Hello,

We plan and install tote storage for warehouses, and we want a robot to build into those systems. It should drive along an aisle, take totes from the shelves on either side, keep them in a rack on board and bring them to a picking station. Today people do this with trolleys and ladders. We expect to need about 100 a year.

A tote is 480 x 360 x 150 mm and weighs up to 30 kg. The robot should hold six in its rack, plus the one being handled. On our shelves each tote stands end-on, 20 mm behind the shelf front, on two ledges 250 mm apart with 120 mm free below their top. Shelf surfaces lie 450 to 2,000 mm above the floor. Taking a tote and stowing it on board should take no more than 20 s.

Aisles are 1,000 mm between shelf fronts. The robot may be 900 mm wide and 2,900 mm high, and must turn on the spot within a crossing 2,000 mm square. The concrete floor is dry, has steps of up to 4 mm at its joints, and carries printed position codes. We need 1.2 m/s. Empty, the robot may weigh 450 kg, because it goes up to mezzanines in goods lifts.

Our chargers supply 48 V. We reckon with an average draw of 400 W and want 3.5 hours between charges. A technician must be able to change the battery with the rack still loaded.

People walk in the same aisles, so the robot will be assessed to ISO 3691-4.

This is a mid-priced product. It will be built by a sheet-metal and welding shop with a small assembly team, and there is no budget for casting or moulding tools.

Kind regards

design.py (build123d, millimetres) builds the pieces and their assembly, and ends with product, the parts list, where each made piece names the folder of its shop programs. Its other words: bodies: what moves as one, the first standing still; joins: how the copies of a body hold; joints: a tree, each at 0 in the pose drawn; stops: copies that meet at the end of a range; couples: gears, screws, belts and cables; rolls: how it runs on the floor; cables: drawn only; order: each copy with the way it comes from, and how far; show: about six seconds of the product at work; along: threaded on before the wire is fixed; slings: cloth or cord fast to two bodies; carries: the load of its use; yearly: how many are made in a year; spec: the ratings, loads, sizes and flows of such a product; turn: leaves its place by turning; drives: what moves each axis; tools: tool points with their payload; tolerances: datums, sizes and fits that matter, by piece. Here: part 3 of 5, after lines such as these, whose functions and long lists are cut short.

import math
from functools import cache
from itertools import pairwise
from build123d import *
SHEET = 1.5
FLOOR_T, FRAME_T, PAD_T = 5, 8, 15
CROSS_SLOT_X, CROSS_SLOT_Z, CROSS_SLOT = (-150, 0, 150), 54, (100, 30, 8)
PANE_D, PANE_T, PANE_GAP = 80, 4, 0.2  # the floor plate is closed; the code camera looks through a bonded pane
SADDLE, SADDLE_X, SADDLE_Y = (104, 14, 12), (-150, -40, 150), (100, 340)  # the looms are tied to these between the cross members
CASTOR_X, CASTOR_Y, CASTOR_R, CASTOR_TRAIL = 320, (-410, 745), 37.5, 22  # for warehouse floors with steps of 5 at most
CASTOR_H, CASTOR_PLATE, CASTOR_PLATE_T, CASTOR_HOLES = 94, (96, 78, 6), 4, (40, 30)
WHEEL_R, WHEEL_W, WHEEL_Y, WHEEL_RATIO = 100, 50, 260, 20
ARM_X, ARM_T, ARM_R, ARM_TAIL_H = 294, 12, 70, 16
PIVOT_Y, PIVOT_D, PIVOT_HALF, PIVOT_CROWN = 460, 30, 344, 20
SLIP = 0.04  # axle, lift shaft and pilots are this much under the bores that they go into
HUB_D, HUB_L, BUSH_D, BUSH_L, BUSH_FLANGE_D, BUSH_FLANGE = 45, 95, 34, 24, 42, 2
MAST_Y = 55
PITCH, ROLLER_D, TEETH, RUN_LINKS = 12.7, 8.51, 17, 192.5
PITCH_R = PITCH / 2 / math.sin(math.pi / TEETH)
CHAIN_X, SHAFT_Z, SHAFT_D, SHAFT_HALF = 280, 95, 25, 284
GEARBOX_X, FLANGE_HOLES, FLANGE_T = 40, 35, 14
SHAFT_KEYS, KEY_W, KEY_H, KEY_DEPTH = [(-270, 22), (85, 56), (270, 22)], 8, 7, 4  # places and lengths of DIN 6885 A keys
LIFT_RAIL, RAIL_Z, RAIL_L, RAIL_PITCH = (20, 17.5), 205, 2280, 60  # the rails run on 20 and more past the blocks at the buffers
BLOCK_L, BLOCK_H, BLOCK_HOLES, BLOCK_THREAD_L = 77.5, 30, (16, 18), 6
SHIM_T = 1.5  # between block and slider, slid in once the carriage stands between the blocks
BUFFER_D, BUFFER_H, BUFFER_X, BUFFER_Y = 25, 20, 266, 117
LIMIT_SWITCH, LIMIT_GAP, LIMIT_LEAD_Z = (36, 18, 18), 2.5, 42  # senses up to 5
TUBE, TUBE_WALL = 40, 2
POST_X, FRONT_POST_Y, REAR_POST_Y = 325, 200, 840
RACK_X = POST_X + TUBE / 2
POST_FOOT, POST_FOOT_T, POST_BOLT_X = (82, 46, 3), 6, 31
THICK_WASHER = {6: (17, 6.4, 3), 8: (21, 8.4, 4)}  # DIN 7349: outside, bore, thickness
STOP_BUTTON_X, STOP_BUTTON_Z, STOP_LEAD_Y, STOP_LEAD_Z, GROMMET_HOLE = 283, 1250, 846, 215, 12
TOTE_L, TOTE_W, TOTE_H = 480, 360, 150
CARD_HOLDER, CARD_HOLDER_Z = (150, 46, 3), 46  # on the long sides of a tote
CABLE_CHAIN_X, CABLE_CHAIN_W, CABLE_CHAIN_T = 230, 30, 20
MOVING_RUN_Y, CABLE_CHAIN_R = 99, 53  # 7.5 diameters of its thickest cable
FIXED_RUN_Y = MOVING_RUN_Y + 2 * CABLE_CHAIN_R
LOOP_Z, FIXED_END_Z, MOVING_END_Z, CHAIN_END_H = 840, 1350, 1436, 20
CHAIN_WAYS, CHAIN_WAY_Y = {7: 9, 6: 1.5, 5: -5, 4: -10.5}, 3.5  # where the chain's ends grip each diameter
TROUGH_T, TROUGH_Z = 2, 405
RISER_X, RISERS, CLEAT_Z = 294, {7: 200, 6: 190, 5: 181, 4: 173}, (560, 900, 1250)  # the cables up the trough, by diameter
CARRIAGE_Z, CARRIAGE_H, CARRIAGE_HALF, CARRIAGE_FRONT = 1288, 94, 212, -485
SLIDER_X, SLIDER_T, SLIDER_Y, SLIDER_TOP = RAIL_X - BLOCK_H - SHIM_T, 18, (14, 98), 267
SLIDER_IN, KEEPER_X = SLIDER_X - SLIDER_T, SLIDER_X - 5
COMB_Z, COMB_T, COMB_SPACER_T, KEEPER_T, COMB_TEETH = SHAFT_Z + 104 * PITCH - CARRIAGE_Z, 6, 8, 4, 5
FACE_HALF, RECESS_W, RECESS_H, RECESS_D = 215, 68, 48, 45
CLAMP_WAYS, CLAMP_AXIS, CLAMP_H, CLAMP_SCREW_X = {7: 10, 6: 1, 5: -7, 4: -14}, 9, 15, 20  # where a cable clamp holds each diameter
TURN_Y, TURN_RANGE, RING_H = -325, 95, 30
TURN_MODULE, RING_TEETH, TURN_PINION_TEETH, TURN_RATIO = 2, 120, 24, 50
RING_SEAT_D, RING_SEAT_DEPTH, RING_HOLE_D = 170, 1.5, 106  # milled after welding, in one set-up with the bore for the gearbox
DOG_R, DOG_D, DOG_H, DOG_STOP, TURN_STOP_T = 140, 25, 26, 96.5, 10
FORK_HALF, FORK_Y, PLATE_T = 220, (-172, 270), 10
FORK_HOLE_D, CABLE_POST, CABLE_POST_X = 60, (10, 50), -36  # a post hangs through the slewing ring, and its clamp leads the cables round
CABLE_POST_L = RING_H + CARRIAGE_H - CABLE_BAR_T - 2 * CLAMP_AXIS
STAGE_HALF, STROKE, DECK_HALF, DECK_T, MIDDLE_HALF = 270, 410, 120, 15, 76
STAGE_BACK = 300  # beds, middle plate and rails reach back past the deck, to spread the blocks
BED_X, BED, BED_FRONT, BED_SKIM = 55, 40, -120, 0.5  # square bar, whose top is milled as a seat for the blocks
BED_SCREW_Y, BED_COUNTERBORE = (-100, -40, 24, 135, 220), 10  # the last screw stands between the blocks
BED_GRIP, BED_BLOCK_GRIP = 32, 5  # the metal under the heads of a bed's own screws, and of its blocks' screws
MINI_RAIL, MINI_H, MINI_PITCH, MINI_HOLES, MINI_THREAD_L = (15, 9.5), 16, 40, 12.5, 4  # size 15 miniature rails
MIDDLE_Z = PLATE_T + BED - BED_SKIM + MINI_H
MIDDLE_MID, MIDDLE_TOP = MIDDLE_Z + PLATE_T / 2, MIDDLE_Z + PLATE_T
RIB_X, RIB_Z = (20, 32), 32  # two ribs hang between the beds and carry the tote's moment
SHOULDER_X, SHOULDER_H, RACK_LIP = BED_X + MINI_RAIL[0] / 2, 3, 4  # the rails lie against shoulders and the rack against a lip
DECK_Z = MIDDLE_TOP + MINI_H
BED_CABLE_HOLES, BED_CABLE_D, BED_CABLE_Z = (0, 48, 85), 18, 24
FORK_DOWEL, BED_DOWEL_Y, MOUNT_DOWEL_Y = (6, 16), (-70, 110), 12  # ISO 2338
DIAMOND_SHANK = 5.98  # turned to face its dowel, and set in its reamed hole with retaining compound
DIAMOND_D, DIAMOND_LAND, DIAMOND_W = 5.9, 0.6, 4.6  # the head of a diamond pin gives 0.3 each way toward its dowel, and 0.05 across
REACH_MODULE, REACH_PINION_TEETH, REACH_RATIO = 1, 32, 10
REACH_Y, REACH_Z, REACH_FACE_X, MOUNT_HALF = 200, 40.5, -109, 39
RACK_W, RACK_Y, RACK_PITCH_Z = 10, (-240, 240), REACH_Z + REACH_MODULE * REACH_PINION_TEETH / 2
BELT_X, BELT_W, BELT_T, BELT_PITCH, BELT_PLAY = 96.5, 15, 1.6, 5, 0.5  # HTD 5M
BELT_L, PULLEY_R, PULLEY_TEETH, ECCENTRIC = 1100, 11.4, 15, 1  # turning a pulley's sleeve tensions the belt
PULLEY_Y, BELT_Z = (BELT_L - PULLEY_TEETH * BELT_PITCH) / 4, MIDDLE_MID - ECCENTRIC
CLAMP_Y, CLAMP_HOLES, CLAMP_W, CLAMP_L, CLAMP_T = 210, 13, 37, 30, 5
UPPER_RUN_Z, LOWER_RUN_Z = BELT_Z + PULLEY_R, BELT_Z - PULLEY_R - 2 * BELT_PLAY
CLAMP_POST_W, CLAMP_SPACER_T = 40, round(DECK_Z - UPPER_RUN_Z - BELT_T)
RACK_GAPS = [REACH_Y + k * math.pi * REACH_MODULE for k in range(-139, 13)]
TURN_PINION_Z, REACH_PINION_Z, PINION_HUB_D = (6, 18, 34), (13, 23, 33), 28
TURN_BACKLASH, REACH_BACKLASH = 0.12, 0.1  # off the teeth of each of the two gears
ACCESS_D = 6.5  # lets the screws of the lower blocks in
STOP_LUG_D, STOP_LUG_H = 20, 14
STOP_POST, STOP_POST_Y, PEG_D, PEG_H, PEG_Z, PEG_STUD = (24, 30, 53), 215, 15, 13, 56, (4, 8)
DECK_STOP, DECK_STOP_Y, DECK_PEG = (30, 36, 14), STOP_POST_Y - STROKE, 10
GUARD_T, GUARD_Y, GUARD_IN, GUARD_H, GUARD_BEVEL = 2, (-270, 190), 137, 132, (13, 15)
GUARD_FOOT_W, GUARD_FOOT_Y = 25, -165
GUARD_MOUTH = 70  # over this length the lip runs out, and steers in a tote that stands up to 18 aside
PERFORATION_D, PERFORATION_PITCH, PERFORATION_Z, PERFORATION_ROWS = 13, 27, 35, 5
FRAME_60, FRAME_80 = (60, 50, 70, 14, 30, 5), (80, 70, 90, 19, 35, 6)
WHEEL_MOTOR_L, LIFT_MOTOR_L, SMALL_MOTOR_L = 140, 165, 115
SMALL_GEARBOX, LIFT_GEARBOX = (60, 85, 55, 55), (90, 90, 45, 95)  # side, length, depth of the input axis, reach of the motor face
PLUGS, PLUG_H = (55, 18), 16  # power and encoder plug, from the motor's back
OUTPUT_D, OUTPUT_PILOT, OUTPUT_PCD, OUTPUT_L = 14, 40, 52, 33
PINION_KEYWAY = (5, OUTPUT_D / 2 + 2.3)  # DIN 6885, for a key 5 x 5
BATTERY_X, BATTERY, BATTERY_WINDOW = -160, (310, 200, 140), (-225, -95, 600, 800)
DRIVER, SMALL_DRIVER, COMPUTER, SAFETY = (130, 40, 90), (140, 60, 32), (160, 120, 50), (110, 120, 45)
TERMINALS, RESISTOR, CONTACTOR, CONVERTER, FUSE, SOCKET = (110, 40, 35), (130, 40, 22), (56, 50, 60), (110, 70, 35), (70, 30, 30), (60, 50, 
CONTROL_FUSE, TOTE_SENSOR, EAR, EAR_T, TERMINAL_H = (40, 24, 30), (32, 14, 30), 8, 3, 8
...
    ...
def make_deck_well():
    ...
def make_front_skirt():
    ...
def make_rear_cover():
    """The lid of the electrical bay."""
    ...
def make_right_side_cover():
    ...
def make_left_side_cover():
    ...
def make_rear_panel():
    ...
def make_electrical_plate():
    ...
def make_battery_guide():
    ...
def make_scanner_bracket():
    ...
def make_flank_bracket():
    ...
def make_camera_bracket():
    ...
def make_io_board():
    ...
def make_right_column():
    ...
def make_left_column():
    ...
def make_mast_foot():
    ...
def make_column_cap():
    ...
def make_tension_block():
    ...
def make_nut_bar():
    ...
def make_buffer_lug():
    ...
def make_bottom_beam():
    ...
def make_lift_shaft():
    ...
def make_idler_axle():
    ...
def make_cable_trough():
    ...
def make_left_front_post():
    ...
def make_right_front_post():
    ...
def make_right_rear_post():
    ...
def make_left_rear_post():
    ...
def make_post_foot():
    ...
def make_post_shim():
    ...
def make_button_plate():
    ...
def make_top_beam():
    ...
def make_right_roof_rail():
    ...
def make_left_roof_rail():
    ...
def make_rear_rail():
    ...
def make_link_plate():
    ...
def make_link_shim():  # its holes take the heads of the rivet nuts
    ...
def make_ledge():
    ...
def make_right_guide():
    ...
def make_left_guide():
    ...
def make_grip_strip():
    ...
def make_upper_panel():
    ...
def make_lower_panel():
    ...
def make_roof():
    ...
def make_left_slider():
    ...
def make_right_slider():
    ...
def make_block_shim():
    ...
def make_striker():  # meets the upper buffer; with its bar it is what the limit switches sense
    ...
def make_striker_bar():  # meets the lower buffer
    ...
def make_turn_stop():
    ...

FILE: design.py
def make_carriage_face():
    with BuildPart() as face:
        fold(side_plane(2 * SHEET - FACE_HALF), [(CARRIAGE_FRONT + 24, SHEET), (CARRIAGE_FRONT, SHEET), (CARRIAGE_FRONT, -CARRIAGE_H)], SHEET,
            2 * FACE_HALF - 4 * SHEET)
        path = [(-FACE_HALF, CARRIAGE_FRONT + 14), (-FACE_HALF, CARRIAGE_FRONT), (FACE_HALF, CARRIAGE_FRONT), (FACE_HALF, CARRIAGE_FRONT + 14)]
        fold(level(-CARRIAGE_H), path, SHEET, CARRIAGE_H - SHEET)
        block(-RECESS_W / 2, RECESS_W / 2, CARRIAGE_FRONT, CARRIAGE_FRONT + SHEET, -CARRIAGE_H, RECESS_H - CARRIAGE_H, CUT)
        clearance_holes(FACE_SCREWS, at=CARRIAGE)
    return face.part


def make_face_recess():
    with BuildPart() as recess:
        x, front, back = RECESS_W / 2, CARRIAGE_FRONT + SHEET, CARRIAGE_FRONT + RECESS_D
        fold(level(-CARRIAGE_H), [(-x, front), (-x, back), (x, back), (x, front)], SHEET, RECESS_H + 12)
    return recess.part


def make_chain_comb():  # its teeth stand between the rollers of the 08B chain
    with BuildPart() as comb:
        face, half = side_plane(-COMB_T / 2), COMB_TEETH * PITCH / 2 + 1
        plate(face, oblong(-3, 23, -half, half), COMB_T)
        slots(face, [(-5, PITCH * (k - COMB_TEETH // 2)) for k in range(COMB_TEETH)], 10 + ROLLER_D + 0.1, ROLLER_D + 0.1, COMB_T)
        tapped_holes(COMB_SCREWS, at=COMB_AT[0])
    return comb.part


def make_comb_spacer():
    with BuildPart() as spacer:
        plate(side_plane(-COMB_SPACER_T / 2), oblong(7, 23, -32, 32, 2), COMB_SPACER_T)
        clearance_holes(COMB_SCREWS, at=COMB_SPACER_AT[0])
    return spacer.part


def make_chain_keeper():
    with BuildPart() as keeper:
        plate(front_plane(0), oblong(-7, 24, -20, 20, 3), KEEPER_T)
        clearance_holes(KEEPER_SCREWS, at=KEEPER_AT[1])
    return keeper.part


def make_cable_chain_bracket():
    with BuildPart() as bracket:
        back = MOVING_RUN_Y - CABLE_CHAIN_T / 2
        path = [(SLIDER_IN, back - 22), (SLIDER_IN, back), (CABLE_CHAIN_X - CABLE_CHAIN_W / 2, back)]
        fold(level(MOVING_END_Z - CARRIAGE_Z - 40), path, TROUGH_T, 40)
        clearance_holes(CHAIN_BRACKET_SCREWS, CHAIN_END_SCREWS, at=CARRIAGE)
    return bracket.part


def make_pinion(module, teeth, backlash, heights, screw, at):
    """A pinion on a 14 shaft with a DIN 6885 key 5 x 5; heights: foot of the hub, of the teeth, and their top."""
    foot, shoulder, top = heights
    with BuildPart() as pinion:
        gear_teeth(shoulder, top, module, teeth, backlash)
        turned(rod(PINION_HUB_D, foot, top - 1, 0.5))
        with Locations(facing((0, 0, foot), DOWN)):
            CounterSinkHole(OUTPUT_D / 2, OUTPUT_D / 2 + 0.5, top - foot, 90)
        keyway(*PINION_KEYWAY, foot, top)
        tapped_holes(screw, at=at, past=0)
    return pinion.part


def make_turn_pinion():
    return make_pinion(TURN_MODULE, TURN_PINION_TEETH, TURN_BACKLASH, TURN_PINION_Z, TURN_PINION_SCREW, TURN_GEARBOX_AT)


# ---------------------------------------------------------------- fork


def make_fork_base():
    with BuildPart() as base:
        plate(level(0), oblong(-FORK_HALF, FORK_HALF, *FORK_Y, 6), PLATE_T)
        bore(FORK_HOLE_D, 0, PLATE_T)
        with Locations(*CABLE_POST_SCREWS.seen_from(FORK)):
            CounterSinkHole(THREAD[5][1] / 2, 5.7, PLATE_T, 90)
        bore(ACCESS_D, 0, DECK_Z, BED_BLOCK_SCREWS.seen_from(FORK))
        clearance_holes(OUTER_RING_SCREWS, DOG_SCREW, CLAMP_POST_SCREWS, STOP_POST_SCREWS, MOUNT_SCREWS, FORK_CAMERA_SCREWS, at=FORK)
        tapped_holes(BED_SCREWS, GUARD_SCREWS, TOTE_SENSOR_SCREWS, at=FORK)
        bore(4, -20, 0, SMALL_DRIVER_SCREWS.seen_from(FORK)[2:])
        bore(FORK_DOWEL[0], 0, PLATE_T, spots(RING_DOWELS + BED_DOWELS + MOUNT_DOWELS))
    return base.part


def make_cable_post():
    with BuildPart() as post:
        Box(*CABLE_POST, CABLE_POST_L, align=(Align.CENTER, Align.CENTER, Align.MAX))
        blind_tapped_holes(CABLE_POST_SCREWS, FORK_CLAMP_SCREWS, at=CABLE_POST_AT)
    return post.part


def make_bed():
    with BuildPart() as bed:
        block(-BED / 2, BED / 2, BED_FRONT, STAGE_BACK, 0, BED - BED_SKIM)
        blind_reamed_holes(FORK_DOWEL[0], FORK_DOWEL[1] - PLATE_T + 0.5, spots([(0, y) for y in BED_DOWEL_Y]))
        clearance_holes(BED_SCREWS, BED_BLOCK_SCREWS, at=BED_AT[0])
        bore(BED_COUNTERBORE, 0, BED, BED_SCREWS.seen_from(BED_AT[0]))
        bore(ACCESS_D, 0, BED, BED_BLOCK_SCREWS.seen_from(BED_AT[0]))
        bore(BED_CABLE_D, -BED, BED, [facing((0, y, BED_CABLE_Z - PLATE_T), RIGHT) for y in BED_CABLE_HOLES])
    return bed.part


def make_reach_mount():  # its foot and its bore are milled in one set-up, and fix the mesh
    with BuildPart() as mount:
        top, (front, back) = REACH_Z + 31, (REACH_Y + s * MOUNT_HALF for s in SIDES)
        plate(side_plane(REACH_FACE_X), [(front, PLATE_T), (back, PLATE_T), (back, top, 8), (front, top, 8)], PLATE_T)
        bore(OUTPUT_PILOT, 0, PLATE_T, [FORK.inverse() * REACH_GEARBOX_AT])
        clearance_holes(REACH_GEARBOX_SCREWS, at=FORK)
        blind_tapped_holes(MOUNT_SCREWS, at=FORK)
        blind_reamed_holes(FORK_DOWEL[0], FORK_DOWEL[1] + 0.5, spots(MOUNT_DOWELS))
    return mount.part


def make_reach_pinion():
    return make_pinion(REACH_MODULE, REACH_PINION_TEETH, REACH_BACKLASH, REACH_PINION_Z, REACH_PINION_SCREW, REACH_GEARBOX_AT)


def make_reach_rack():
    with BuildPart() as rack:
        face, m = side_plane(-MIDDLE_HALF - RACK_W), REACH_MODULE
        plate(face, oblong(*RACK_Y, RACK_PITCH_Z - m, MIDDLE_TOP), RACK_W)
        half, slope = (math.pi * m / 2 + REACH_BACKLASH) / 2, math.tan(math.radians(20))
        gap = outline(Plane.XY, symmetric([(half + m * slope, -m), (half - 1.25 * m * slope, 1.25 * m)]))
        with BuildSketch(face) as gaps:
            with Locations(*[(y, RACK_PITCH_Z) for y in RACK_GAPS]):
                add(gap)
        extrude(gaps.sketch, amount=RACK_W, dir=RIGHT, mode=CUT)
        clearance_holes(RACK_SCREWS, at=FORK)
    return rack.part


def make_middle_plate():
    with BuildPart() as middle:
        (inner, outer), low, high = RIB_X, MIDDLE_Z - SHOULDER_H, MIDDLE_TOP + SHOULDER_H
        section = symmetric([(inner, MIDDLE_Z), (inner, RIB_Z), (outer, RIB_Z), (outer, MIDDLE_Z), (SHOULDER_X, MIDDLE_Z), (SHOULDER_X, low),
            (MIDDLE_HALF, low), (MIDDLE_HALF, high), (SHOULDER_X, high), (SHOULDER_X, MIDDLE_TOP)])
        plate(front_plane(STAGE_BACK), section, STAGE_BACK + STAGE_HALF)
        block(-MIDDLE_HALF - RACK_LIP, -MIDDLE_HALF, -STAGE_HALF, STAGE_BACK, MIDDLE_TOP, high)
        tapped_holes(MINI_RAIL_SCREWS, at=FORK)
        blind_tapped_holes(RACK_SCREWS, PULLEY_SCREWS, at=FORK)
        clearance_holes(STOP_LUG_SCREWS, at=FORK)
    return middle.part


def make_deck():
    with BuildPart() as deck:
        plate(level(DECK_Z), oblong(-DECK_HALF, DECK_HALF, -STAGE_HALF, STAGE_HALF, 12), DECK_T)
        with Locations(*DECK_BLOCK_SCREWS.seen_from(FORK), *DECK_STOP_SCREWS.seen_from(FORK)):
            CounterSinkHole(THREAD[3][1] / 2, 3.4, DECK_T, 90)
        tapped_holes(DECK_CLAMP_SCREWS, at=FORK)
    return deck.part


def make_stop_post():
    with BuildPart() as post:
        Box(*STOP_POST, align=(Align.CENTER, Align.CENTER, Align.MIN))
        blind_tapped_holes(STOP_POST_SCREWS, at=STOP_POST_AT)
        bore(PEG_STUD[0], -STOP_POST[1], 0, [STOP_POST_AT.inverse() * PEG_AT[0]])
    return post.part


def make_deck_stop():
    with BuildPart() as stop:
        Box(*DECK_STOP, align=(Align.CENTER, Align.CENTER, Align.MAX))
        blind_tapped_holes(DECK_STOP_SCREWS, at=DECK_STOP_AT)
        blind_threads(*PEG_STUD, [DECK_STOP_AT.inverse() * place for place in DECK_PEG_AT])
    return stop.part


def make_stop_lug(hole=STOP_LUG_SCREWS.size):
    with BuildPart() as lug:
        turned(rod(STOP_LUG_D, 0, STOP_LUG_H, 0.5))
        bore(hole, 0, STOP_LUG_H)
    return lug.part


def make_stop_sleeve():
    return make_stop_lug(THREAD[STOP_LUG_SCREWS.size][1])


def make_turn_dog():
    with BuildPart() as dog:
        turned(rod(DOG_D, 0, DOG_H, 0.5))
        blind_tapped_holes(DOG_SCREW, at=DOG_AT)
    return dog.part


def make_clamp_post():
    with BuildPart() as post:
        block(-CLAMP_POST_W / 2, CLAMP_POST_W / 2, -CLAMP_L / 2, CLAMP_L / 2, PLATE_T - LOWER_RUN_Z, -BELT_T)
        blind_tapped_holes(BED_CLAMP_SCREWS, CLAMP_POST_SCREWS, at=CLAMP_AT[0])
    return post.part


def make_clamp_spacer():
    with BuildPart() as spacer:
        block(-CLAMP_POST_W / 2, CLAMP_POST_W / 2, -CLAMP_L / 2, CLAMP_L / 2, -BELT_T - CLAMP_SPACER_T, -BELT_T)
        clearance_holes(DECK_CLAMP_SCREWS, at=CLAMP_AT[1])
    return spacer.part


@cache
def make_right_guard():
    with BuildPart() as guard:
        (front, back), (lean, rise), foot = GUARD_Y, GUARD_BEVEL, PLATE_T + 2 * GUARD_T
        slope, bend, lip = math.hypot(lean, rise), 2 * GUARD_T, 0.1
        fold(front_plane(back), [(FORK_HALF, foot), (FORK_HALF, GUARD_H), (FORK_HALF - lip * lean, GUARD_H + lip * rise)], GUARD_T, back - front - bend)
        side_bevel = Plane((FORK_HALF, 0, GUARD_H), AFT, (rise, 0, lean))
        plate(side_bevel, [(front + bend, lip * slope), (back, lip * slope), (back - GUARD_MOUTH, slope), (front + lean + GUARD_T, slope)], -GUARD_T)
        fold(front_plane(back), [(FORK_HALF - GUARD_FOOT_W, PLATE_T), (FORK_HALF, PLATE_T), (FORK_HALF, GUARD_H / 2)], GUARD_T, back - GUARD_FOOT_Y)
        fold(level(foot), [(GUARD_IN, front), (FORK_HALF, front), (FORK_HALF, GUARD_FOOT_Y)], GUARD_T, GUARD_H - foot - 2 * GUARD_T)
        fold(side_plane(GUARD_IN), [(front + lip * lean, GUARD_H + lip * rise), (front, GUARD_H), (front, GUARD_H / 2)], GUARD_T, FORK_HALF - GUARD_IN - bend)
        front_bevel = Plane((0, front, GUARD_H), RIGHT, (0, -rise, lean))
        plate(front_bevel, [(GUARD_IN, lip * slope), (FORK_HALF - bend, lip * slope), (FORK_HALF - lean - GUARD_T, slope), (GUARD_IN, slope)], -GUARD_T)
        plate(front_plane(front + GUARD_T), [(GUARD_IN, foot), (GUARD_IN + 8, foot), (GUARD_IN, foot + 8)], GUARD_T, CUT)
        rows = [(row % 2, PERFORATION_Z + row * PERFORATION_PITCH / 2) for row in range(PERFORATION_ROWS)]
        along_side = [facing((FORK_HALF, front + PERFORATION_PITCH * (1 + k + odd / 2), z), RIGHT) for odd, z in rows for k in range(16 - odd)]
        across_front = [facing((GUARD_IN + PERFORATION_PITCH * (0.5 + k + odd / 2), front, z), FORE) for odd, z in rows for k in range(3 - odd)]
        bore(PERFORATION_D, -GUARD_T, 0, along_side + across_front)
        clearance_holes(GUARD_SCREWS, at=FORK)
    return guard.part


def make_left_guard():
    with BuildPart() as guard:
        add(mirror(make_right_guard(), Plane.YZ, mode=Mode.PRIVATE))
    return guard.part

# ---------------------------------------------------------------- bought units

# The tapped holes of bought units: the screws, the place of the unit, and where along the shank the thread begins and ends.
UNIT_THREADS = {
    "Hub gearbox": [(HUB_GEARBOX_SCREWS, WHEEL_AT[0], 12, 26), (WHEEL_MOTOR_SCREWS, WHEEL_AT[0], 8, 20)],
    "Hub gearbox output": [(RIM_SCREWS, WHEEL_AT[0], 31, 43)],
    "Flange bearing insert": [(BEARING_SET_SCREWS, BEARING_AT[0], 1.6, 6.6)],
    "Drive sprocket": [(SPROCKET_SET_SCREWS, SPROCKET_AT[0], -2.5, 5.7)],
    "Lift gearbox": [(LIFT_GEARBOX_SCREWS, LIFT_GEARBOX_AT, 8, 24), (LIFT_MOTOR_SCREWS, LIFT_GEARBOX_AT, 8, 24)],
    "Lift gearbox output": [(HOLLOW_SHAFT_SCREW, LIFT_GEARBOX_AT, -3.5, 6.5)],
    "Turn gearbox": [(TURN_GEARBOX_SCREWS, TURN_GEARBOX_AT, 8, 23), (TURN_MOTOR_SCREWS, TURN_GEARBOX_AT, 8, 20)],
    "Reach gearbox": [(REACH_GEARBOX_SCREWS, REACH_GEARBOX_AT, 10, 25), (REACH_MOTOR_SCREWS, REACH_GEARBOX_AT, 8, 20)],
    "Lift rail block": [(BLOCK_SCREWS, BLOCK_AT[0], SLIDER_T + SHIM_T, SLIDER_T + SHIM_T + BLOCK_THREAD_L)],
    "Fork rail block": [(BED_BLOCK_SCREWS, MINI_BLOCK_AT[0], BED_BLOCK_GRIP, BED_BLOCK_GRIP + MINI_THREAD_L)],
    "Slewing inner ring": [(INNER_RING_SCREWS, RING_AT, 6.5, 24)],
    "Slewing gear ring": [(OUTER_RING_SCREWS, RING_AT, 10, 24)],
    "Cable chain end": [(CHAIN_END_SCREWS, CHAIN_END_AT[0], 2, 11)],
    "Cable chain moving end": [(CHAIN_END_SCREWS, CHAIN_END_AT[0], 2, 11)],
    "Safety scanner": [(FRONT_SCANNER_SCREWS, SCANNER_AT[0], 3, 14)],
    "Floor camera": [(CAMERA_SCREWS, CAMERA_AT, 3, 12)],
    "Fork camera": [(FORK_CAMERA_SCREWS, FORK_CAMERA_AT, 10, 19)],
    "Charging contacts": [(CHARGER_SCREWS, CHARGER_AT, SHEET, 12)],
    "Antenna": [(ANTENNA_SCREWS, ANTENNA_AT, SHEET, 12)],
    "Isolator": [(ISOLATOR_SCREWS, ISOLATOR_AT, SHEET, 12)],
    "Fan": [(FAN_SCREWS, FAN_AT, SHEET, 12)],
    "Standoff": [(BOARD_SCREWS, STANDOFF_AT[0], BOARD_T, 7.6)],
}


def unit_threads(name):
    return [(screws.size, at.inverse() * spot, start, end) for screws, at, start, end in UNIT_THREADS.get(name, []) for spot in screws.rows[0]]


def unit_holes(name):
    for size, spot, start, end in unit_threads(name):
        bore(size, -end, 1 - start, [spot])


def make_screw(kind):
    family, (size, length) = kind.split(" M")[0], (int(n) for n in kind.split(" M")[1].split("x"))
    r, lead = size / 2, min(0.12 * size, 0.6)
    shank = [(0, -length), (r - lead, -length), (r, lead - length)]
    with BuildPart() as screw:
        if family == "Cap screw":
            head, top = {3: 5.5, 4: 7, 5: 8.5, 6: 10, 8: 13, 10: 16}[size] / 2, size
            turned([*shank, (r, 0), (head, 0), (head, 0.9 * top), (0.9 * head, top), (0, top)])
        elif family == "Countersunk screw":
            head, top = 1.12 * size, 0
            turned([*shank, (r, r - head), (head, 0), (0, 0)])
        elif family == "Set screw":
            top = 0
            turned([*shank, (r, 0), (0, 0)])
        else:
            head, top = {4: 7.6, 5: 9.5, 8: 14}[size] / 2, 0.55 * size
            turned([*shank, (r, 0), (head, 0), (head, top, 0.85 * top), (0, top)])
        with BuildSketch(level(top)):
            RegularPolygon({"Cap screw": 0.8, "Set screw": 0.5}.get(family, 0.62) * r, 6, major_radius=False)
        extrude(amount=-0.4 * size, mode=CUT)
    return screw.part


def make_lock_nut():
    with BuildPart() as nut:
        with BuildSketch():
            RegularPolygon(8, 6, major_radius=False)
        extrude(amount=8.4)
        boss(15, 8.4, 11.4)
        bore(10, 0, 11.4)
    return nut.part


def make_rivet_nut(size):
    """Its thin head and the bulge behind the wall are left off."""
    hole, thread, length = RIVET_NUT[size]
    with BuildPart() as nut:
        boss(hole + 0.04, -length, 0)
        bore(size, -length, 0)
        bore(size + 0.6, -thread, 0)
    return nut.part


def make_clinch_nut(size):
    with BuildPart() as nut:
        boss({4: 7.9, 5: 8.7}[size], 0, 2)
        boss(CLINCH_HOLE[size], -0.9, 0)
        bore(size, -0.9, 2)
    return nut.part


def make_dowel(d, length):
    with BuildPart() as dowel:
        turned(rod(d, 0, length, d / 10))
    return dowel.part


def make_diamond_pin(d, length):
    with BuildPart() as pin:
        turned(rod(DIAMOND_D, 0, length, d / 10))
        turned(rod(DIAMOND_SHANK, 0, PLATE_T, d / 10))
        for s in SIDES:
            relief = [(s * DIAMOND_LAND / 2, -d / 2), (s * DIAMOND_W / 2, 0), (s * DIAMOND_LAND / 2, d / 2), (s * d, d / 2), (s * d, -d / 2)]
            plate(level(PLATE_T), relief, length - PLATE_T, CUT)
    return pin.part


def make_key(length):
    with BuildPart() as key:
        with BuildSketch():
            SlotOverall(length, KEY_W)
        extrude(amount=KEY_H)
    return key.part


def make_bush():
    with BuildPart() as bush:
        boss(BUSH_FLANGE_D, 0, BUSH_FLANGE)
        boss(BUSH_D + 0.04, -BUSH_L, 0)
        bore(PIVOT_D, -BUSH_L, BUSH_FLANGE)
    return bush.part


def make_buffer(d, height, stud, stud_length):
    with BuildPart() as buffer:
        turned([(0, -stud_length), (stud / 2, -stud_length), (stud / 2, 0), (d / 2, 0), (d / 2, height, 1), (0, height)])
    return buffer.part


def make_standoff():
    with BuildPart() as standoff:
        with BuildSketch():
            RegularPolygon(2.75, 6, major_radius=False)
        extrude(amount=STANDOFF_H)
        boss(3, -FLOOR_T, 0)
        unit_holes("Standoff")
    return standoff.part


def make_castor_plate():
    with BuildPart() as top:
        plate(level(CASTOR_H - CASTOR_PLATE_T), window(0, 0, CASTOR_PLATE), CASTOR_PLATE_T)
        boss(66, CASTOR_H - 12, CASTOR_H - CASTOR_PLATE_T)
        bore(THREAD[8][1], CASTOR_H - CASTOR_PLATE_T, CASTOR_H, spots(corners(*CASTOR_HOLES)))
    return top.part


def make_castor_fork():
    with BuildPart() as fork:
        crown, toe = CASTOR_H - 17, CASTOR_R - 13
        boss(64, crown, CASTOR_H - 12)
        plate(side_plane(-5), [(-26, crown), (CASTOR_TRAIL - 12, toe, 12), (CASTOR_TRAIL + 15, toe, 12), (31, crown)], 10)
        bore(12.1, -5, 5, [facing((0, CASTOR_TRAIL, CASTOR_R), RIGHT)])
    return fork.part


def make_castor_wheel():
    with BuildPart() as wheel:
        twin = [(6, 6), (CASTOR_R, 6, 2), (CASTOR_R, 26, 2), (0, 26)]
        turned([(r, -z, *more) for r, z, *more in reversed(twin)] + twin)
    return wheel.part


def make_motor(frame, length):
    """A servo motor behind its flange at z = 0, with the plugs for power and encoder toward x."""
    side, pilot, circle, shaft, _, screw = frame
    half, groove = side / 2, side / 2 - circle * 0.354 + screw
    with BuildPart() as motor:
        plate(level(-8), oblong(-half, half, -half, half, 4), 8)
        right = [(half - groove, -half), (half - groove, groove - half, 3), (half, groove - half), (half, half - groove),
            (half - groove, half - groove, 3), (half - groove, half)]
        plate(level(-length), symmetric(right), length - 8)
        boss(pilot, 0, 3)
        for back in PLUGS:
            block(half, half + PLUG_H, -12, 12, back - length - 11, back - length + 11)
        bore(shaft + 0.1, -20, 3)
        bore(THREAD[screw][1], -8, 0, spots(on_circle(circle, 4, 45)))
    return motor.part


def make_motor_shaft(frame):
    with BuildPart() as shaft:
        boss(frame[3], -20, frame[4])
    return shaft.part


def make_gearbox_input(frame, length):
    """The clamping hub and first pinion of a gearbox, on the motor's shaft."""
    with BuildPart() as hub:
        r = frame[3] / 2 + 5
        turned([(0, 5), (r, 5), (r, length - 8), (2, length), (0, length)])
        bore(frame[3], 5, frame[4] + 1)
    return hub.part


def make_hub_gearbox():
    with BuildPart() as housing:
        turned([(25, -ARM_T), (45, -ARM_T), (45, 0), (70, 0), (70, 14), (50, 14), (50, 45), (12.1, 45), (12.1, 3.5 - ARM_T), (25, 3.5 - ARM_T)])
        unit_holes("Hub gearbox")
    return housing.part


def make_hub_gearbox_output():
    with BuildPart() as output:
        turned([(0, 46), (50.1, 46), (50.1, 15), (80, 15), (80, 27), (62.5, 27), (62.5, 66, 2), (0, 66)])
        unit_holes("Hub gearbox output")
    return output.part


def make_wheel_rim():
    with BuildPart() as rim:
        turned([(62.5, 27), (80.5, 27), (80.5, 15), (85, 15), (85, 15 + WHEEL_W), (62.5, 15 + WHEEL_W)])
        clearance_holes(RIM_SCREWS, at=WHEEL_AT[0])
        bore(11, 0, 10, RIM_SCREWS.seen_from(WHEEL_AT[0]))
    return rim.part


def make_tyre():
    with BuildPart() as tyre:
        turned([(85, 15), (WHEEL_R, 15, 5), (WHEEL_R, 15 + WHEEL_W, 5), (85, 15 + WHEEL_W)])
    return tyre.part


def make_angle_gearbox(name, sizes, frame, output_d):
    """A right-angle gearbox behind its output face at z = 0; the motor comes from y."""
    side, length, _, reach = sizes
    motor = motor_on(HERE, sizes)
    with BuildPart() as housing:
        plate(level(-length), oblong(-side / 2, side / 2, -side / 2, side / 2, 5), length)
        plate(Plane(motor), oblong(-frame[0] / 2, frame[0] / 2, -frame[0] / 2, frame[0] / 2, 4), reach - side / 2 + 5)
        if sizes is SMALL_GEARBOX:
            turned(rod(OUTPUT_PILOT - SLIP, -1, 3, 0.5))
        bore(output_d + 0.2, -length if sizes is LIFT_GEARBOX else 15 - length, 3)
        bore(frame[1], 0, 3.5, [motor])
        bore(frame[3] + 10.2, 0, reach, [motor])
        unit_holes(name)
    return housing.part


def make_gearbox_output():
    with BuildPart() as output:
        boss(OUTPUT_D + 3, 15 - SMALL_GEARBOX[1], 4)
        boss(OUTPUT_D, 4, OUTPUT_L)
        block(0, OUTPUT_D / 2 + 2, -2.5, 2.5, 8, OUTPUT_L - 2)
    return output.part


def make_hollow_shaft():
    with BuildPart() as shaft:
        back, end = -LIFT_GEARBOX[1] - 1, -LIFT_GEARBOX[1] - 13
        boss(40, back, -0.5)
        boss(44, end, back)
        bore(SHAFT_D, end, 0)
        block(-KEY_W / 2, KEY_W / 2, -SHAFT_D / 2 - 3.3, 0, end, 0, CUT)
        unit_holes("Lift gearbox output")
    return shaft.part


def make_flange_bearing():
    with BuildPart() as housing:
        plate(level(0), oblong(-47.5, 47.5, -47.5, 47.5, 12), FLANGE_T)
        boss(70, FLANGE_T, 27)
        bore(34, 0, 27)
        bore(12, 0, FLANGE_T, spots(corners(FLANGE_HOLES, FLANGE_HOLES)))
    return housing.part


def make_bearing_insert():
    with BuildPart() as insert:
        boss(33.8, 1.5, 36)
        bore(SHAFT_D, 1.5, 36)
        unit_holes("Flange bearing insert")
    return insert.part


def sprocket_teeth():
    boss(2 * PITCH_R + 5, -3.6, 3.6)
    flank = ROLLER_D / 2 + 0.35
    with BuildSketch(level(-3.6)) as gaps:
        with PolarLocations(PITCH_R, TEETH):
            Circle(flank)
            Polygon((0, -flank), (4, -flank - 1.2), (4, flank + 1.2), (0, flank), align=None)
    extrude(gaps.sketch, amount=7.2, dir=UP, mode=CUT)


def make_drive_sprocket():
    with BuildPart() as sprocket:
        sprocket_teeth()
        boss(48, 3.6, 22)
        bore(SHAFT_D, -3.6, 22)
        keyway(KEY_W, SHAFT_D / 2 + 3.3, -3.6, 22)
        unit_holes("Drive sprocket")
    return sprocket.part


def make_idler_sprocket():
    with BuildPart() as sprocket:
        sprocket_teeth()
        boss(54, -6.7, 6.7)
        bore(28.8, -7, 7)
    return sprocket.part


def make_lift_chain():
    """One closed 08B chain about the axis of the lift shaft; on each sprocket the first roller lies on the loaded flank."""
    wrap, height = TEETH / 2, RUN_LINKS * PITCH

    def along(link, out=0.0):
        half, link = divmod(link, RUN_LINKS + wrap)
        angle = math.pi * max(link - RUN_LINKS, 0) / wrap
        y, z = -(PITCH_R + out) * math.cos(angle), min(link, RUN_LINKS) * PITCH + (PITCH_R + out) * math.sin(angle)
        return (-y, height - z) if half % 2 else (y, z)

    links = range(round(2 * (RUN_LINKS + wrap)))
    seated = {0: 0.33, len(links) // 2: -0.33}
    with BuildPart() as chain:
        with BuildSketch(side_plane(3.95)) as band:
            for side, mode in ((1, Mode.ADD), (-1, CUT)):
                with BuildLine():
                    for k in links:
                        ThreePointArc(along(k + 0.5, 3.8 * side), along(k + 1, 5.9 * side), along(k + 1.5, 3.8 * side))
                make_face(mode=mode)
        plates = extrude(band.sketch, amount=3.25, dir=RIGHT, mode=Mode.PRIVATE)
        add([plates, mirror(plates, Plane.YZ, mode=Mode.PRIVATE)], clean=False)
        boss(ROLLER_D, -3.95, 3.95, [facing((0, along(k)[0], along(k)[1] + seated.get(k, 0)), RIGHT) for k in links])
    return chain.part


def make_rail(length, start, section, holes, d, counterbore):
    width, height = section
    with BuildPart() as rail:
        half = [(width / 2, 0), (width / 2, 0.4 * height), (width / 2 - 1.2, 0.5 * height), (width / 2 - 1.2, 0.7 * height),
            (width / 2, 0.8 * height), (width / 2, height)]
        plate(side_plane(start), symmetric(half), length)
        bore(d, 0, height, spots([(x, 0) for x in holes]))
        bore(counterbore[0], counterbore[1], height, spots([(x, 0) for x in holes]))
    return rail.part


def make_rail_block(name, length, width, heights, section):
    with BuildPart() as slide:
        block(-length / 2, length / 2, -width / 2, width / 2, *heights)
        block(-length, length, -section[0] / 2 - 0.03, section[0] / 2 + 0.03, 0, section[1] + 0.03, CUT)
        unit_holes(name)
    return slide.part


def make_inner_ring():
    with BuildPart() as ring:
        r, foot = (RING_SEAT_D - SLIP) / 2, -RING_SEAT_DEPTH
        turned([(55, foot), (r - 0.5, foot), (r, foot + 0.5), (r, RING_H - 4), (55, RING_H - 4)])
        unit_holes("Slewing inner ring")
    return ring.part


def make_gear_ring():
    with BuildPart() as ring:
        gear_teeth(8, RING_H - 4, TURN_MODULE, RING_TEETH, TURN_BACKLASH, 0.5)
        boss(232, 4, RING_H)
        bore(RING_SEAT_D + 0.06, 0, RING_H)
        bore(FORK_DOWEL[0], RING_H - 8, RING_H, spots(RING_DOWELS))
        unit_holes("Slewing gear ring")
    return ring.part


def make_pulley():
    with BuildPart() as pulley:
        middle = BELT_X - MIDDLE_HALF
        boss(2 * PULLEY_R, middle - 8, middle + 8)
        bore(3.4, middle - 8, middle + 8, spots(on_circle(2 * PULLEY_R - 1, PULLEY_TEETH)))
        for s in SIDES:
            boss(28, middle + s * 8, middle + s * 9)
        bore(10.1, 0, 2 * middle)
    return pulley.part


def make_pulley_sleeve():
    with BuildPart() as sleeve:
        with BuildSketch():
            RegularPolygon(7, 6, major_radius=False, rotation=30)
        extrude(amount=11)
        boss(10, 11, 31)
        bore(5.3, 0, 31, [Pos(ECCENTRIC, 0, 0)])
    return sleeve.part


def make_belt():
    """It lies on top of its pulleys; the teeth in mesh with them are left off."""
    with BuildPart() as belt:
        with BuildSketch(side_plane(BELT_X - BELT_W / 2)):
            with Locations((0, BELT_Z - BELT_PLAY)):
                SlotCenterToCenter(2 * PULLEY_Y, 2 * (PULLEY_R + BELT_PLAY + BELT_T))
                SlotCenterToCenter(2 * PULLEY_Y, 2 * (PULLEY_R + BELT_PLAY), mode=CUT)
            count = int(PULLEY_Y - 10) // BELT_PITCH
            with Locations(*[(k * BELT_PITCH, z) for k in range(-count, count + 1) for z in (LOWER_RUN_Z, UPPER_RUN_Z)]):
                Circle(1.5)
        extrude(amount=BELT_W, dir=RIGHT)
    return belt.part


def make_clamp_plate():
    with BuildPart() as clamp:
        block(-CLAMP_W / 2, CLAMP_W / 2, -CLAMP_L / 2, CLAMP_L / 2, 0, CLAMP_T)
        bore(3.1, -CLAMP_W, CLAMP_W, [facing((0, k * BELT_PITCH, 0), RIGHT) for k in range(-3, 4)])
        clearance_holes(BED_CLAMP_SCREWS, at=CLAMP_AT[0])
    return clamp.part


def make_cable_chain():
    def loop(wall, end):
        half = CABLE_CHAIN_T / 2 - wall
        outer, inner = (FIXED_RUN_Y - MOVING_RUN_Y) / 2 + half, (FIXED_RUN_Y - MOVING_RUN_Y) / 2 - half
        return [(MOVING_RUN_Y - half, MOVING_END_Z - end), (MOVING_RUN_Y - half, LOOP_Z - outer, outer), (FIXED_RUN_Y + half, LOOP_Z - outer, outer),
            (FIXED_RUN_Y + half, FIXED_END_Z - end),
                (FIXED_RUN_Y - half, FIXED_END_Z - end), (FIXED_RUN_Y - half, LOOP_Z - inner, inner), (MOVING_RUN_Y + half, LOOP_Z - inner, inner),
                    (MOVING_RUN_Y + half, MOVING_END_Z - end)]

    with BuildPart() as chain:
        left = CABLE_CHAIN_X - CABLE_CHAIN_W / 2
        plate(side_plane(left), loop(0, CHAIN_END_H), CABLE_CHAIN_W)
        plate(side_plane(left + 1.4), loop(1.4, 0), CABLE_CHAIN_W - 2.8, CUT)
        with Locations(*[(CABLE_CHAIN_X, y, z) for y, end in ((MOVING_RUN_Y, MOVING_END_Z), (FIXED_RUN_Y, FIXED_END_Z))
            for z in range(LOOP_Z + 10, end - 30, 28)]):
            Box(CABLE_CHAIN_W - 8, CABLE_CHAIN_T, 10, mode=CUT)
        bore(5.2, -CABLE_CHAIN_W, CABLE_CHAIN_W, [place * CHAIN_PIN for place in CHAIN_END_AT])
    return chain.part


def make_cable_chain_end(name, hand):
    with BuildPart() as end:
        half = CABLE_CHAIN_W / 2
        block(-half - 2, half + 2, -CABLE_CHAIN_T / 2, CABLE_CHAIN_T / 2, -CHAIN_END_H - 14, 0)
        block(-half - 0.1, half + 0.1, -CABLE_CHAIN_T / 2, CABLE_CHAIN_T / 2, -CHAIN_END_H - 14, -CHAIN_END_H, CUT)
        for s in SIDES:
            boss(5, s * (half - 0.6), s * (half + 1), [CHAIN_PIN])  # the last link snaps onto these pins
        for d, x in CHAIN_WAYS.items():
            bore(d + 0.2, -CHAIN_END_H, 0, [Pos(hand * x, -CHAIN_WAY_Y, 0)])
        unit_holes(name)
    return end.part


def make_device(sizes, fins=0, sockets=()):
    """A cased unit with screw ears at its ends and a row of terminals on top."""
    length, width, height = sizes
    with BuildPart() as device:
        plate(level(0), oblong(-length / 2 - 2 * EAR, length / 2 + 2 * EAR, -width / 2, width / 2, 3), EAR_T)
        block(-length / 2, length / 2, -width / 2, width / 2, 0, height)
        block(5 - length / 2, length / 2 - 5, -6, 6, height, height + TERMINAL_H)
        if fins:
            with Locations(*[(length * ((k + 0.5) / fins - 0.5), width / 2, height / 2 + EAR_T) for k in range(fins)]):
                Box(length / fins / 2, 16, height, mode=CUT)
        for end, v0, v1, z0, z1 in sockets:
            block(end * length / 2, end * (length / 2 + 4), v0, v1, z0, z1)
            block(end * length / 2, end * (length / 2 + 4), v0 + 1, v1 - 1, z0 + 1, z1 - 1, CUT)
        bore(THREAD[4][1], 0, EAR_T, spots(ear_holes(sizes)))
    return device.part


def make_battery():
    length, width, height = BATTERY
    with BuildPart() as battery:
        block(-width / 2, width / 2, -length, 0, 0, height)
        plate(front_plane(3), oblong(-width / 2 - 22, width / 2 + 22, -1, height + 6, 4), 3)
        plate(level(height - 35), symmetric([(60, 3), (60, 33, 10)]), 10)
        plate(level(height - 35), symmetric([(50, 3), (50, 25, 4)]), 10, CUT)
        clearance_holes(BATTERY_SCREWS, at=BATTERY_AT)
        with Locations(*[BATTERY_AT.inverse() * place * Rot(180, 0, 0) for place in CONTACT_AT]):
            CounterSinkHole(CONTACT_D / 2, CONTACT_D / 2 + 1.5, CONTACT_L + 2, 60)
        plate(Plane(BATTERY_AT.inverse() * SIGNAL_PLUG_AT), window(0, 0, (*SIGNAL_PLUG[:2], 1), 0.2), SIGNAL_PLUG[2] + 1, CUT)
    return battery.part


def make_socket_contact():
    with BuildPart() as contact:
        turned(rod(CONTACT_D, 0, CONTACT_L, 1))
    return contact.part


def make_signal_plug():
    with BuildPart() as plug:
        plate(level(0), window(0, 0, (*SIGNAL_PLUG[:2], 2)), SIGNAL_PLUG[2])
        chamfer(plug.edges().group_by(Axis.Z)[-1], 1.5)
    return plug.part


def make_grommet(hole, length):
    with BuildPart() as grommet:
        boss(hole + 4, 0, 2)
        boss(hole + 0.4, -length, 0)
        bore(hole - 2, -length, 2)
    return grommet.part


def make_slot_grommet(sizes, length):
    with BuildPart() as grommet:
        plate(level(0), window(0, 0, sizes, 3), 1.5)
        plate(level(-length), window(0, 0, sizes, 0.2), length)
        plate(level(-length), window(0, 0, sizes, -1.5), length + 1.5, CUT)
    return grommet.part


def make_cable_clamp():
    with BuildPart() as clamp:
        block(-CLAMP_SCREW_X - 5, CLAMP_SCREW_X + 5, -8, 8, 0, CLAMP_H)
        for d, x in CLAMP_WAYS.items():
            bore(d + 0.2, -8, 8, [facing((x, 0, CLAMP_AXIS), AFT)])
        clearance_holes(CABLE_CLAMP_SCREWS, at=CABLE_CLAMP_AT[2])
    return clamp.part


def make_loom_saddle():
    """The ties go through its tunnels and are left off."""
    length, width, height = SADDLE
    with BuildPart() as saddle:
        block(-length / 2, length / 2, -width / 2, width / 2, 0, height + 6)
        block(3 - length / 2, length / 2 - 3, -width / 2, width / 2, height, height + 6, CUT)
        with Locations((0, 0, height / 2)), GridLocations(20, 0, 5, 1):
            Box(14, width, height - 6, mode=CUT)
    return saddle.part


def make_camera_pane():
    with BuildPart() as pane:
        turned(rod(PANE_D, 0, PANE_T, 0.3))
    return pane.part


def make_cable_clip():
    with BuildPart() as clip:
        plate(level(-10), oblong(-5, RACK_X - TUBE - FLANK_LEAD[0], -6, 6, 1), 20)
        bore(5.2, -10, 10)
    return clip.part


def make_cable_cleat():
    with BuildPart() as cleat:
        block(RISER_X - 7, RACK_X - TUBE - TROUGH_T, min(RISERS.values()) - 5, FIXED_RUN_Y + CABLE_CHAIN_T / 2, -8, 8)
        block(RISER_X + 5, RACK_X, max(RISERS.values()) + 3, FRONT_POST_Y + TUBE, -8, 8, CUT)
        for d, y in RISERS.items():
            bore(d + 0.2, -8, 8, [Pos(RISER_X, y, 0)])
    return cleat.part


def make_scanner():
    with BuildPart() as scanner:
        plate(level(0), oblong(-30, 30, -60, 0, 4), 58)
        with Locations((0, -30, 58)):
            Cone(26, 29, 26, align=(Align.CENTER, Align.CENTER, Align.MIN))
        plate(level(84), oblong(-30, 30, -60, 0, 12), 6)
        unit_holes("Safety scanner")
    return scanner.part


def make_case(name, sizes, stub=None):
    """A plain case that is screwed on from behind; stub: diameter and ends of its lens, knob or lead-through."""
    length, width, height = sizes
    with BuildPart() as case:
        plate(level(0), oblong(-length / 2, length / 2, -width / 2, width / 2, 4), height)
        if stub:
            boss(*stub)
        unit_holes(name)
    return case.part


def make_fan():
    with BuildPart() as fan:
        plate(level(0), oblong(-30, 30, -30, 30, 4), 25)
        bore(56, 0, 25)
        boss(26, 0, 23)
        with PolarLocations(0, 2, 0, 180):
            Box(58, 3, 3, align=(Align.CENTER, Align.CENTER, Align.MIN))
        unit_holes("Fan")
    return fan.part


def make_limit_switch():
    with BuildPart() as switch:
        Box(*LIMIT_SWITCH, align=(Align.MIN, Align.CENTER, Align.MIN))
        clearance_holes(LIMIT_SCREWS, at=LIMIT_AT[0])
    return switch.part


def make_height_sensor():
    with BuildPart() as sensor:
        block(-22, 22, -6, 6, 0, 12)
        block(-22, 22, 6, 42, 0, 36)
        clearance_holes(HEIGHT_SENSOR_SCREWS, at=HEIGHT_SENSOR_AT)
    return sensor.part


def make_stop_box():
    with BuildPart() as box:
        plate(level(0), oblong(-46, 46, -20, 20, 4), EAR_T)
        plate(level(0), oblong(-33, 33, -20, 20, 4), 45)
        clearance_holes(STOP_BUTTON_SCREWS, at=STOP_BUTTON_AT[0])
    return box.part


def make_stop_button():
    with BuildPart() as button:
        turned([(0, 45), (11, 45), (11, 58), (20, 58), (20, 70, 8), (0, 70)])
    return button.part


def make_control_box():
    """A reset button, and a key switch for automatic, by hand and brakes released."""
    with BuildPart() as box:
        add(make_stop_box())
        boss(28, 45, 56, spots([(s * 16, 0) for s in SIDES]))
        block(15, 17, -10, 10, 56, 74)
    return box.part


def make_signal_lamp():
    with BuildPart() as lamp:
        add(make_stop_box())
        turned([(0, 45), (19, 45), (19, 80, 12), (0, 80)])
    return lamp.part


def make_tote():
    with BuildPart() as tote:
        x, y, rib, taper = TOTE_W / 2, TOTE_L / 2, 10, 5
        for wall, mode in ((0, Mode.ADD), (2.5, CUT)):
            sections = [outline(level(z), oblong(inset - x, x - inset, inset - y, y - inset, 12 - wall))
                for z, inset in ((wall, rib + taper + wall), (TOTE_H, rib + wall))]
            loft(sections, mode=mode)
            if not wall:
                for z in (12, TOTE_H - 30, TOTE_H - 16, TOTE_H - 3):
                    plate(level(z), oblong(-x, x, -y, y, 14), 3)
                with Locations(*[(u, 0, TOTE_H / 2 + 6) for u in (-150, -125, -80, 80, 125, 150)]):
                    Box(3, TOTE_L - 2, TOTE_H - 14)
                with Locations(*[(0, v, TOTE_H / 2 + 6) for v in (-210, -180, -110, 110, 180, 210)]):
                    Box(TOTE_W - 2, 3, TOTE_H - 14)
                for s in SIDES:
                    face = Plane((s * (x - rib - 2 * taper), 0, CARD_HOLDER_Z), AFT, (s, 0, 0))
                    plate(face, window(0, 0, CARD_HOLDER, 2), rib + taper)
                    plate(face.offset(rib + taper - 3), window(0, 0, CARD_HOLDER, -2), 3, CUT)
    return tote.part


# ---------------------------------------------------------------- assembly


def each(places, piece):
    return [place * piece for place in places]


def screws_of(kind):
    return each([spot for screws in Screws.sets if screws.kind == kind for spot in screws.spots], make_screw(kind))


def rivet_nuts(size):
    return each([spot for nuts in RivetNuts.sets if nuts.size == size for spot in nuts.spots], make_rivet_nut(size))


if __name__ == "__main__":
    assembly = Compound(children=[
        Location() * make_floor_plate(),  # Floor plate-1

        *each(SIDE_MEMBER_AT, make_side_member()),  # Side member
        *each(CROSS_MEMBER_AT, make_cross_member()),  # Cross member
        Location() * make_front_beam(),  # Front beam-1
        Location() * make_rear_beam(),  # Rear beam-1
        *each(PAD_AT, make_mast_pad()),  # Mast pad
        Location() * make_gearbox_plate(),  # Gearbox plate-1
        *each(LUG_AT, make_post_lug()),  # Post lug
        *each(GUSSET_AT, make_gusset()),  # Gusset
        *each(SLOT_GROMMET_AT, make_slot_grommet(CROSS_SLOT, FRAME_T)),  # Slot grommet
        PANE_AT * make_camera_pane(),  # Camera pane-1
        *each(SADDLE_AT, make_loom_saddle()),  # Loom saddle
        *each(CASTOR_AT, make_castor_plate()),  # Castor plate
        *each(CASTOR_AT, make_castor_fork()),  # Castor fork
        *each(CASTOR_WHEEL_AT, make_castor_wheel()),  # Castor wheel

        PIVOT_AXLE_AT * make_pivot_axle(),  # Pivot axle-1
        *each(ARM_AT, make_swing_arm()),  # Swing arm
        *each(HUB_AT, make_arm_hub()),  # Arm hub
        *each(CASTOR_AT[2:], make_castor_pad()),  # Castor pad
        *each(BUSH_AT, make_bush()),  # Bush
        *each(AXLE_WASHER_AT, make_ring(40, 10.5, 3)),  # Axle washer
        *each(SWING_STOP_AT, make_swing_stop()),  # Swing stop
        *each(RUBBER_AT, make_rubber_stop()),  # Rubber stop
        *each(WHEEL_AT, make_hub_gearbox()),  # Hub gearbox
        *each(WHEEL_AT, make_hub_gearbox_output()),  # Hub gearbox output
        *each(WHEEL_MOTOR_AT, make_gearbox_input(FRAME_60, 57)),  # Hub gearbox input
        *each(WHEEL_MOTOR_AT, make_motor(FRAME_60, WHEEL_MOTOR_L)),  # Wheel motor
        *each(WHEEL_MOTOR_AT, make_motor_shaft(FRAME_60)),  # Wheel motor shaft
        *each(WHEEL_AT, make_wheel_rim()),  # Wheel rim
        *each(WHEEL_AT, make_tyre()),  # Tyre

        SHAFT_AT * make_lift_shaft(),  # Lift shaft-1
        *each(KEY_AT[::2], make_key(SHAFT_KEYS[0][1])),  # Sprocket key
        KEY_AT[1] * make_key(SHAFT_KEYS[1][1]),  # Gearbox key-1
        *each(BEARING_AT, make_flange_bearing()),  # Flange bearing
        *each(BEARING_AT, make_bearing_insert()),  # Flange bearing insert
        *each(BEARING_NUT_AT, make_lock_nut()),  # Bearing nut
        *each(SPROCKET_AT, make_drive_sprocket()),  # Drive sprocket
        LIFT_GEARBOX_AT * make_angle_gearbox("Lift gearbox", LIFT_GEARBOX, FRAME_80, 40),  # Lift gearbox-1
        LIFT_GEARBOX_AT * make_hollow_shaft(),  # Lift gearbox output-1
        LIFT_MOTOR_AT * make_gearbox_input(FRAME_80, 74.5),  # Lift gearbox input-1
        LIFT_MOTOR_AT * make_motor(FRAME_80, LIFT_MOTOR_L),  # Lift motor-1
        LIFT_MOTOR_AT * make_motor_shaft(FRAME_80),  # Lift motor shaft-1

        Location() * make_electrical_plate(),  # Electrical plate-1
        *each(DRIVER_AT, make_device(DRIVER, 8, DRIVER_SOCKETS)),  # Servo driver
        TERMINALS_AT * make_device(TERMINALS),  # Terminal block-1
        RESISTOR_AT * make_device(RESISTOR),  # Braking resistor-1
        CONVERTER_AT * make_device(CONVERTER, 8, CONVERTER_SOCKETS),  # Converter-1
        *each(CONTACTOR_AT, make_device(CONTACTOR)),  # Contactor
        FUSE_AT * make_device(FUSE),  # Main fuse-1
        CONTROL_FUSE_AT * make_device(CONTROL_FUSE),  # Control fuse-1
        SOCKET_AT * make_device(SOCKET),  # Battery socket-1
        *each(CONTACT_AT, make_socket_contact()),  # Socket contact
        SIGNAL_PLUG_AT * make_signal_plug(),  # Socket signal plug-1
        *each(BATTERY_GUIDE_AT, make_battery_guide()),  # Battery guide
        BATTERY_AT * make_battery(),  # Battery-1
        COMPUTER_AT * make_device(COMPUTER, 10, COMPUTER_SOCKETS),  # Computer-1
        SAFETY_AT * make_device(SAFETY, 0, SAFETY_SOCKETS),  # Safety controller-1
        BOARD_AT * make_io_board(),  # IO board-1
        *each(STANDOFF_AT, make_standoff()),  # Standoff
        Location() * make_scanner_bracket(),  # Scanner bracket-1
        *each(FLANK_BRACKET_AT, make_flank_bracket()),  # Flank bracket
        *each(SCANNER_AT + FLANK_SCANNER_AT, make_scanner()),  # Safety scanner
        Location() * make_camera_bracket(),  # Camera bracket-1
        CAMERA_AT * make_case("Floor camera", (70, 70, 50), (30, -12, 0)),  # Floor camera-1
        CHARGER_AT * make_case("Charging contacts", (110, 36, 14), (16, -12, 0)),  # Charging contacts-1
        ANTENNA_AT * make_case("Antenna", (46, 46, 16), (10, -10, 0)),  # Antenna-1
        ISOLATOR_AT * make_case("Isolator", (60, 60, 55), (22, -28, 0)),  # Isolator-1
        FAN_AT * make_fan(),  # Fan-1

        Location() * make_front_deck(),  # Front deck-1
        Location() * make_deck_well(),  # Deck well-1
        Location() * make_front_skirt(),  # Front skirt-1
        Location() * make_rear_cover(),  # Rear cover-1
        Location() * make_left_side_cover(),  # Left side cover-1
        Location() * make_right_side_cover(),  # Right side cover-1
        Location() * make_rear_panel(),  # Rear panel-1
        *each(BATTERY_NUT_AT, make_clinch_nut(5)),  # Clinch nut M5

        COLUMN_AT[0] * make_left_column(),  # Left column-1
        COLUMN_AT[1] * make_right_column(),  # Right column-1
        *each(FOOT_AT, make_mast_foot()),  # Mast foot
        *each(DOWEL_AT, make_dowel(8, 24)),  # Dowel
        Location() * make_bottom_beam(),  # Bottom beam-1
        *each(RAIL_AT, make_rail(RAIL_L, 0, LIFT_RAIL, RAIL_HOLES, 6, (9.5, 9))),  # Lift rail
        *each(RAIL_AT, make_nut_bar()),  # Nut bar
        *each(BLOCK_AT, make_rail_block("Lift rail block", BLOCK_L, 44, (4.6, BLOCK_H), LIFT_RAIL)),  # Lift rail block
        *each(BUFFER_LUG_AT, make_buffer_lug()),  # Buffer lug
        *each(LIFT_BUFFER_AT + TURN_BUFFER_AT, make_buffer(BUFFER_D, BUFFER_H, 8, 8)),  # Buffer
        *each(IDLER_AT, make_idler_axle()),  # Idler axle
        *each(IDLER_AT, make_idler_sprocket()),  # Idler sprocket
        *each([place * Pos(0, 0, -7) for place in IDLER_AT], make_ring(28.6, 20, 14)),  # Idler inner ring
        *each([place * Pos(0, 0, 7) for place in IDLER_AT], make_ring(28, 9, 3)),  # Idler washer
        *each(TENSION_BLOCK_AT, make_tension_block()),  # Tension block
        *each(CAP_AT, make_column_cap()),  # Column cap
        *each([Pos(s * CHAIN_X, MAST_Y, SHAFT_Z) for s in SIDES], make_lift_chain()),  # Lift chain
        *each(LIMIT_AT + [CREEP_SWITCH_AT, TURN_SWITCH_AT], make_limit_switch()),  # Limit switch

        FRONT_POST_AT[0] * make_left_front_post(),  # Left front post-1
        FRONT_POST_AT[1] * make_right_front_post(),  # Right front post-1
        REAR_POST_AT[0] * make_left_rear_post(),  # Left rear post-1
        REAR_POST_AT[1] * make_right_rear_post(),  # Right rear post-1
        *each(REAR_POST_AT, make_post_foot()),  # Post foot
        *each(REAR_POST_AT, make_post_shim()),  # Post shim
        *each(POST_WASHER_AT, make_ring(*THICK_WASHER[6])),  # Post washer
        *each(STOP_BUTTON_AT + CONTROLS_AT, make_button_plate()),  # Button plate
        TOP_BEAM_AT * make_top_beam(),  # Top beam-1
        ROOF_RAIL_AT[0] * make_left_roof_rail(),  # Left roof rail-1
        ROOF_RAIL_AT[1] * make_right_roof_rail(),  # Right roof rail-1
        REAR_RAIL_AT * make_rear_rail(),  # Rear rail-1
        *each(LINK_AT, make_link_plate()),  # Link plate
        *each(LINK_SHIM_AT, make_link_shim()),  # Link shim
        *each(LINK_WASHER_AT, make_ring(*THICK_WASHER[8])),  # Link washer
        *each(LEDGE_AT, make_ledge()),  # Ledge
        *each(GUIDE_AT[0], make_left_guide()),  # Left guide
        *each(GUIDE_AT[1], make_right_guide()),  # Right guide
        *each(STRIP_AT + DECK_STRIP_AT, make_grip_strip()),  # Grip strip
        *each(PANEL_NUT_AT + FLANGE_NUT_AT, make_clinch_nut(4)),  # Clinch nut M4
        *each(PANEL_AT, make_upper_panel()),  # Upper panel
        *each(PANEL_AT, make_lower_panel()),  # Lower panel
        Location() * make_roof(),  # Roof-1
        *each(STOP_BUTTON_AT, make_stop_box()),  # Stop box
        *each(STOP_BUTTON_AT, make_stop_button()),  # Stop button
        CONTROLS_AT[0] * make_signal_lamp(),  # Signal lamp-1
        CONTROLS_AT[1] * make_control_box(),  # Control box-1
        *each(POST_GROMMET_AT + COLUMN_GROMMET_AT + FRONT_GROMMET_AT, make_grommet(GROMMET_HOLE, 4)),  # Grommet
        *each(FOOT_GROMMET_AT, make_grommet(GROMMET_HOLE, POST_FOOT_T + 1)),  # Foot grommet
        *each(CLEAT_AT, make_cable_cleat()),  # Cable cleat
        *each(FLANK_CLIP_AT, make_cable_clip()),  # Cable clip
        Location() * make_cable_trough(),  # Cable trough-1
        Location() * make_cable_chain(),  # Cable chain-1
        CHAIN_END_AT[0] * make_cable_chain_end("Cable chain end", 1),  # Cable chain end-1
        CHAIN_END_AT[1] * make_cable_chain_end("Cable chain moving end", -1),  # Cable chain moving end-1

        SLIDER_AT[0] * make_left_slider(),  # Left slider-1
        SLIDER_AT[1] * make_right_slider(),  # Right slider-1
        *each(BLOCK_AT, make_block_shim()),  # Block shim
        *each(STRIKER_AT, make_striker()),  # Striker
        *each(STRIKER_BAR_AT, make_striker_bar()),  # Striker bar
        *each(TURN_BUFFER_AT, make_turn_stop()),  # Turn stop
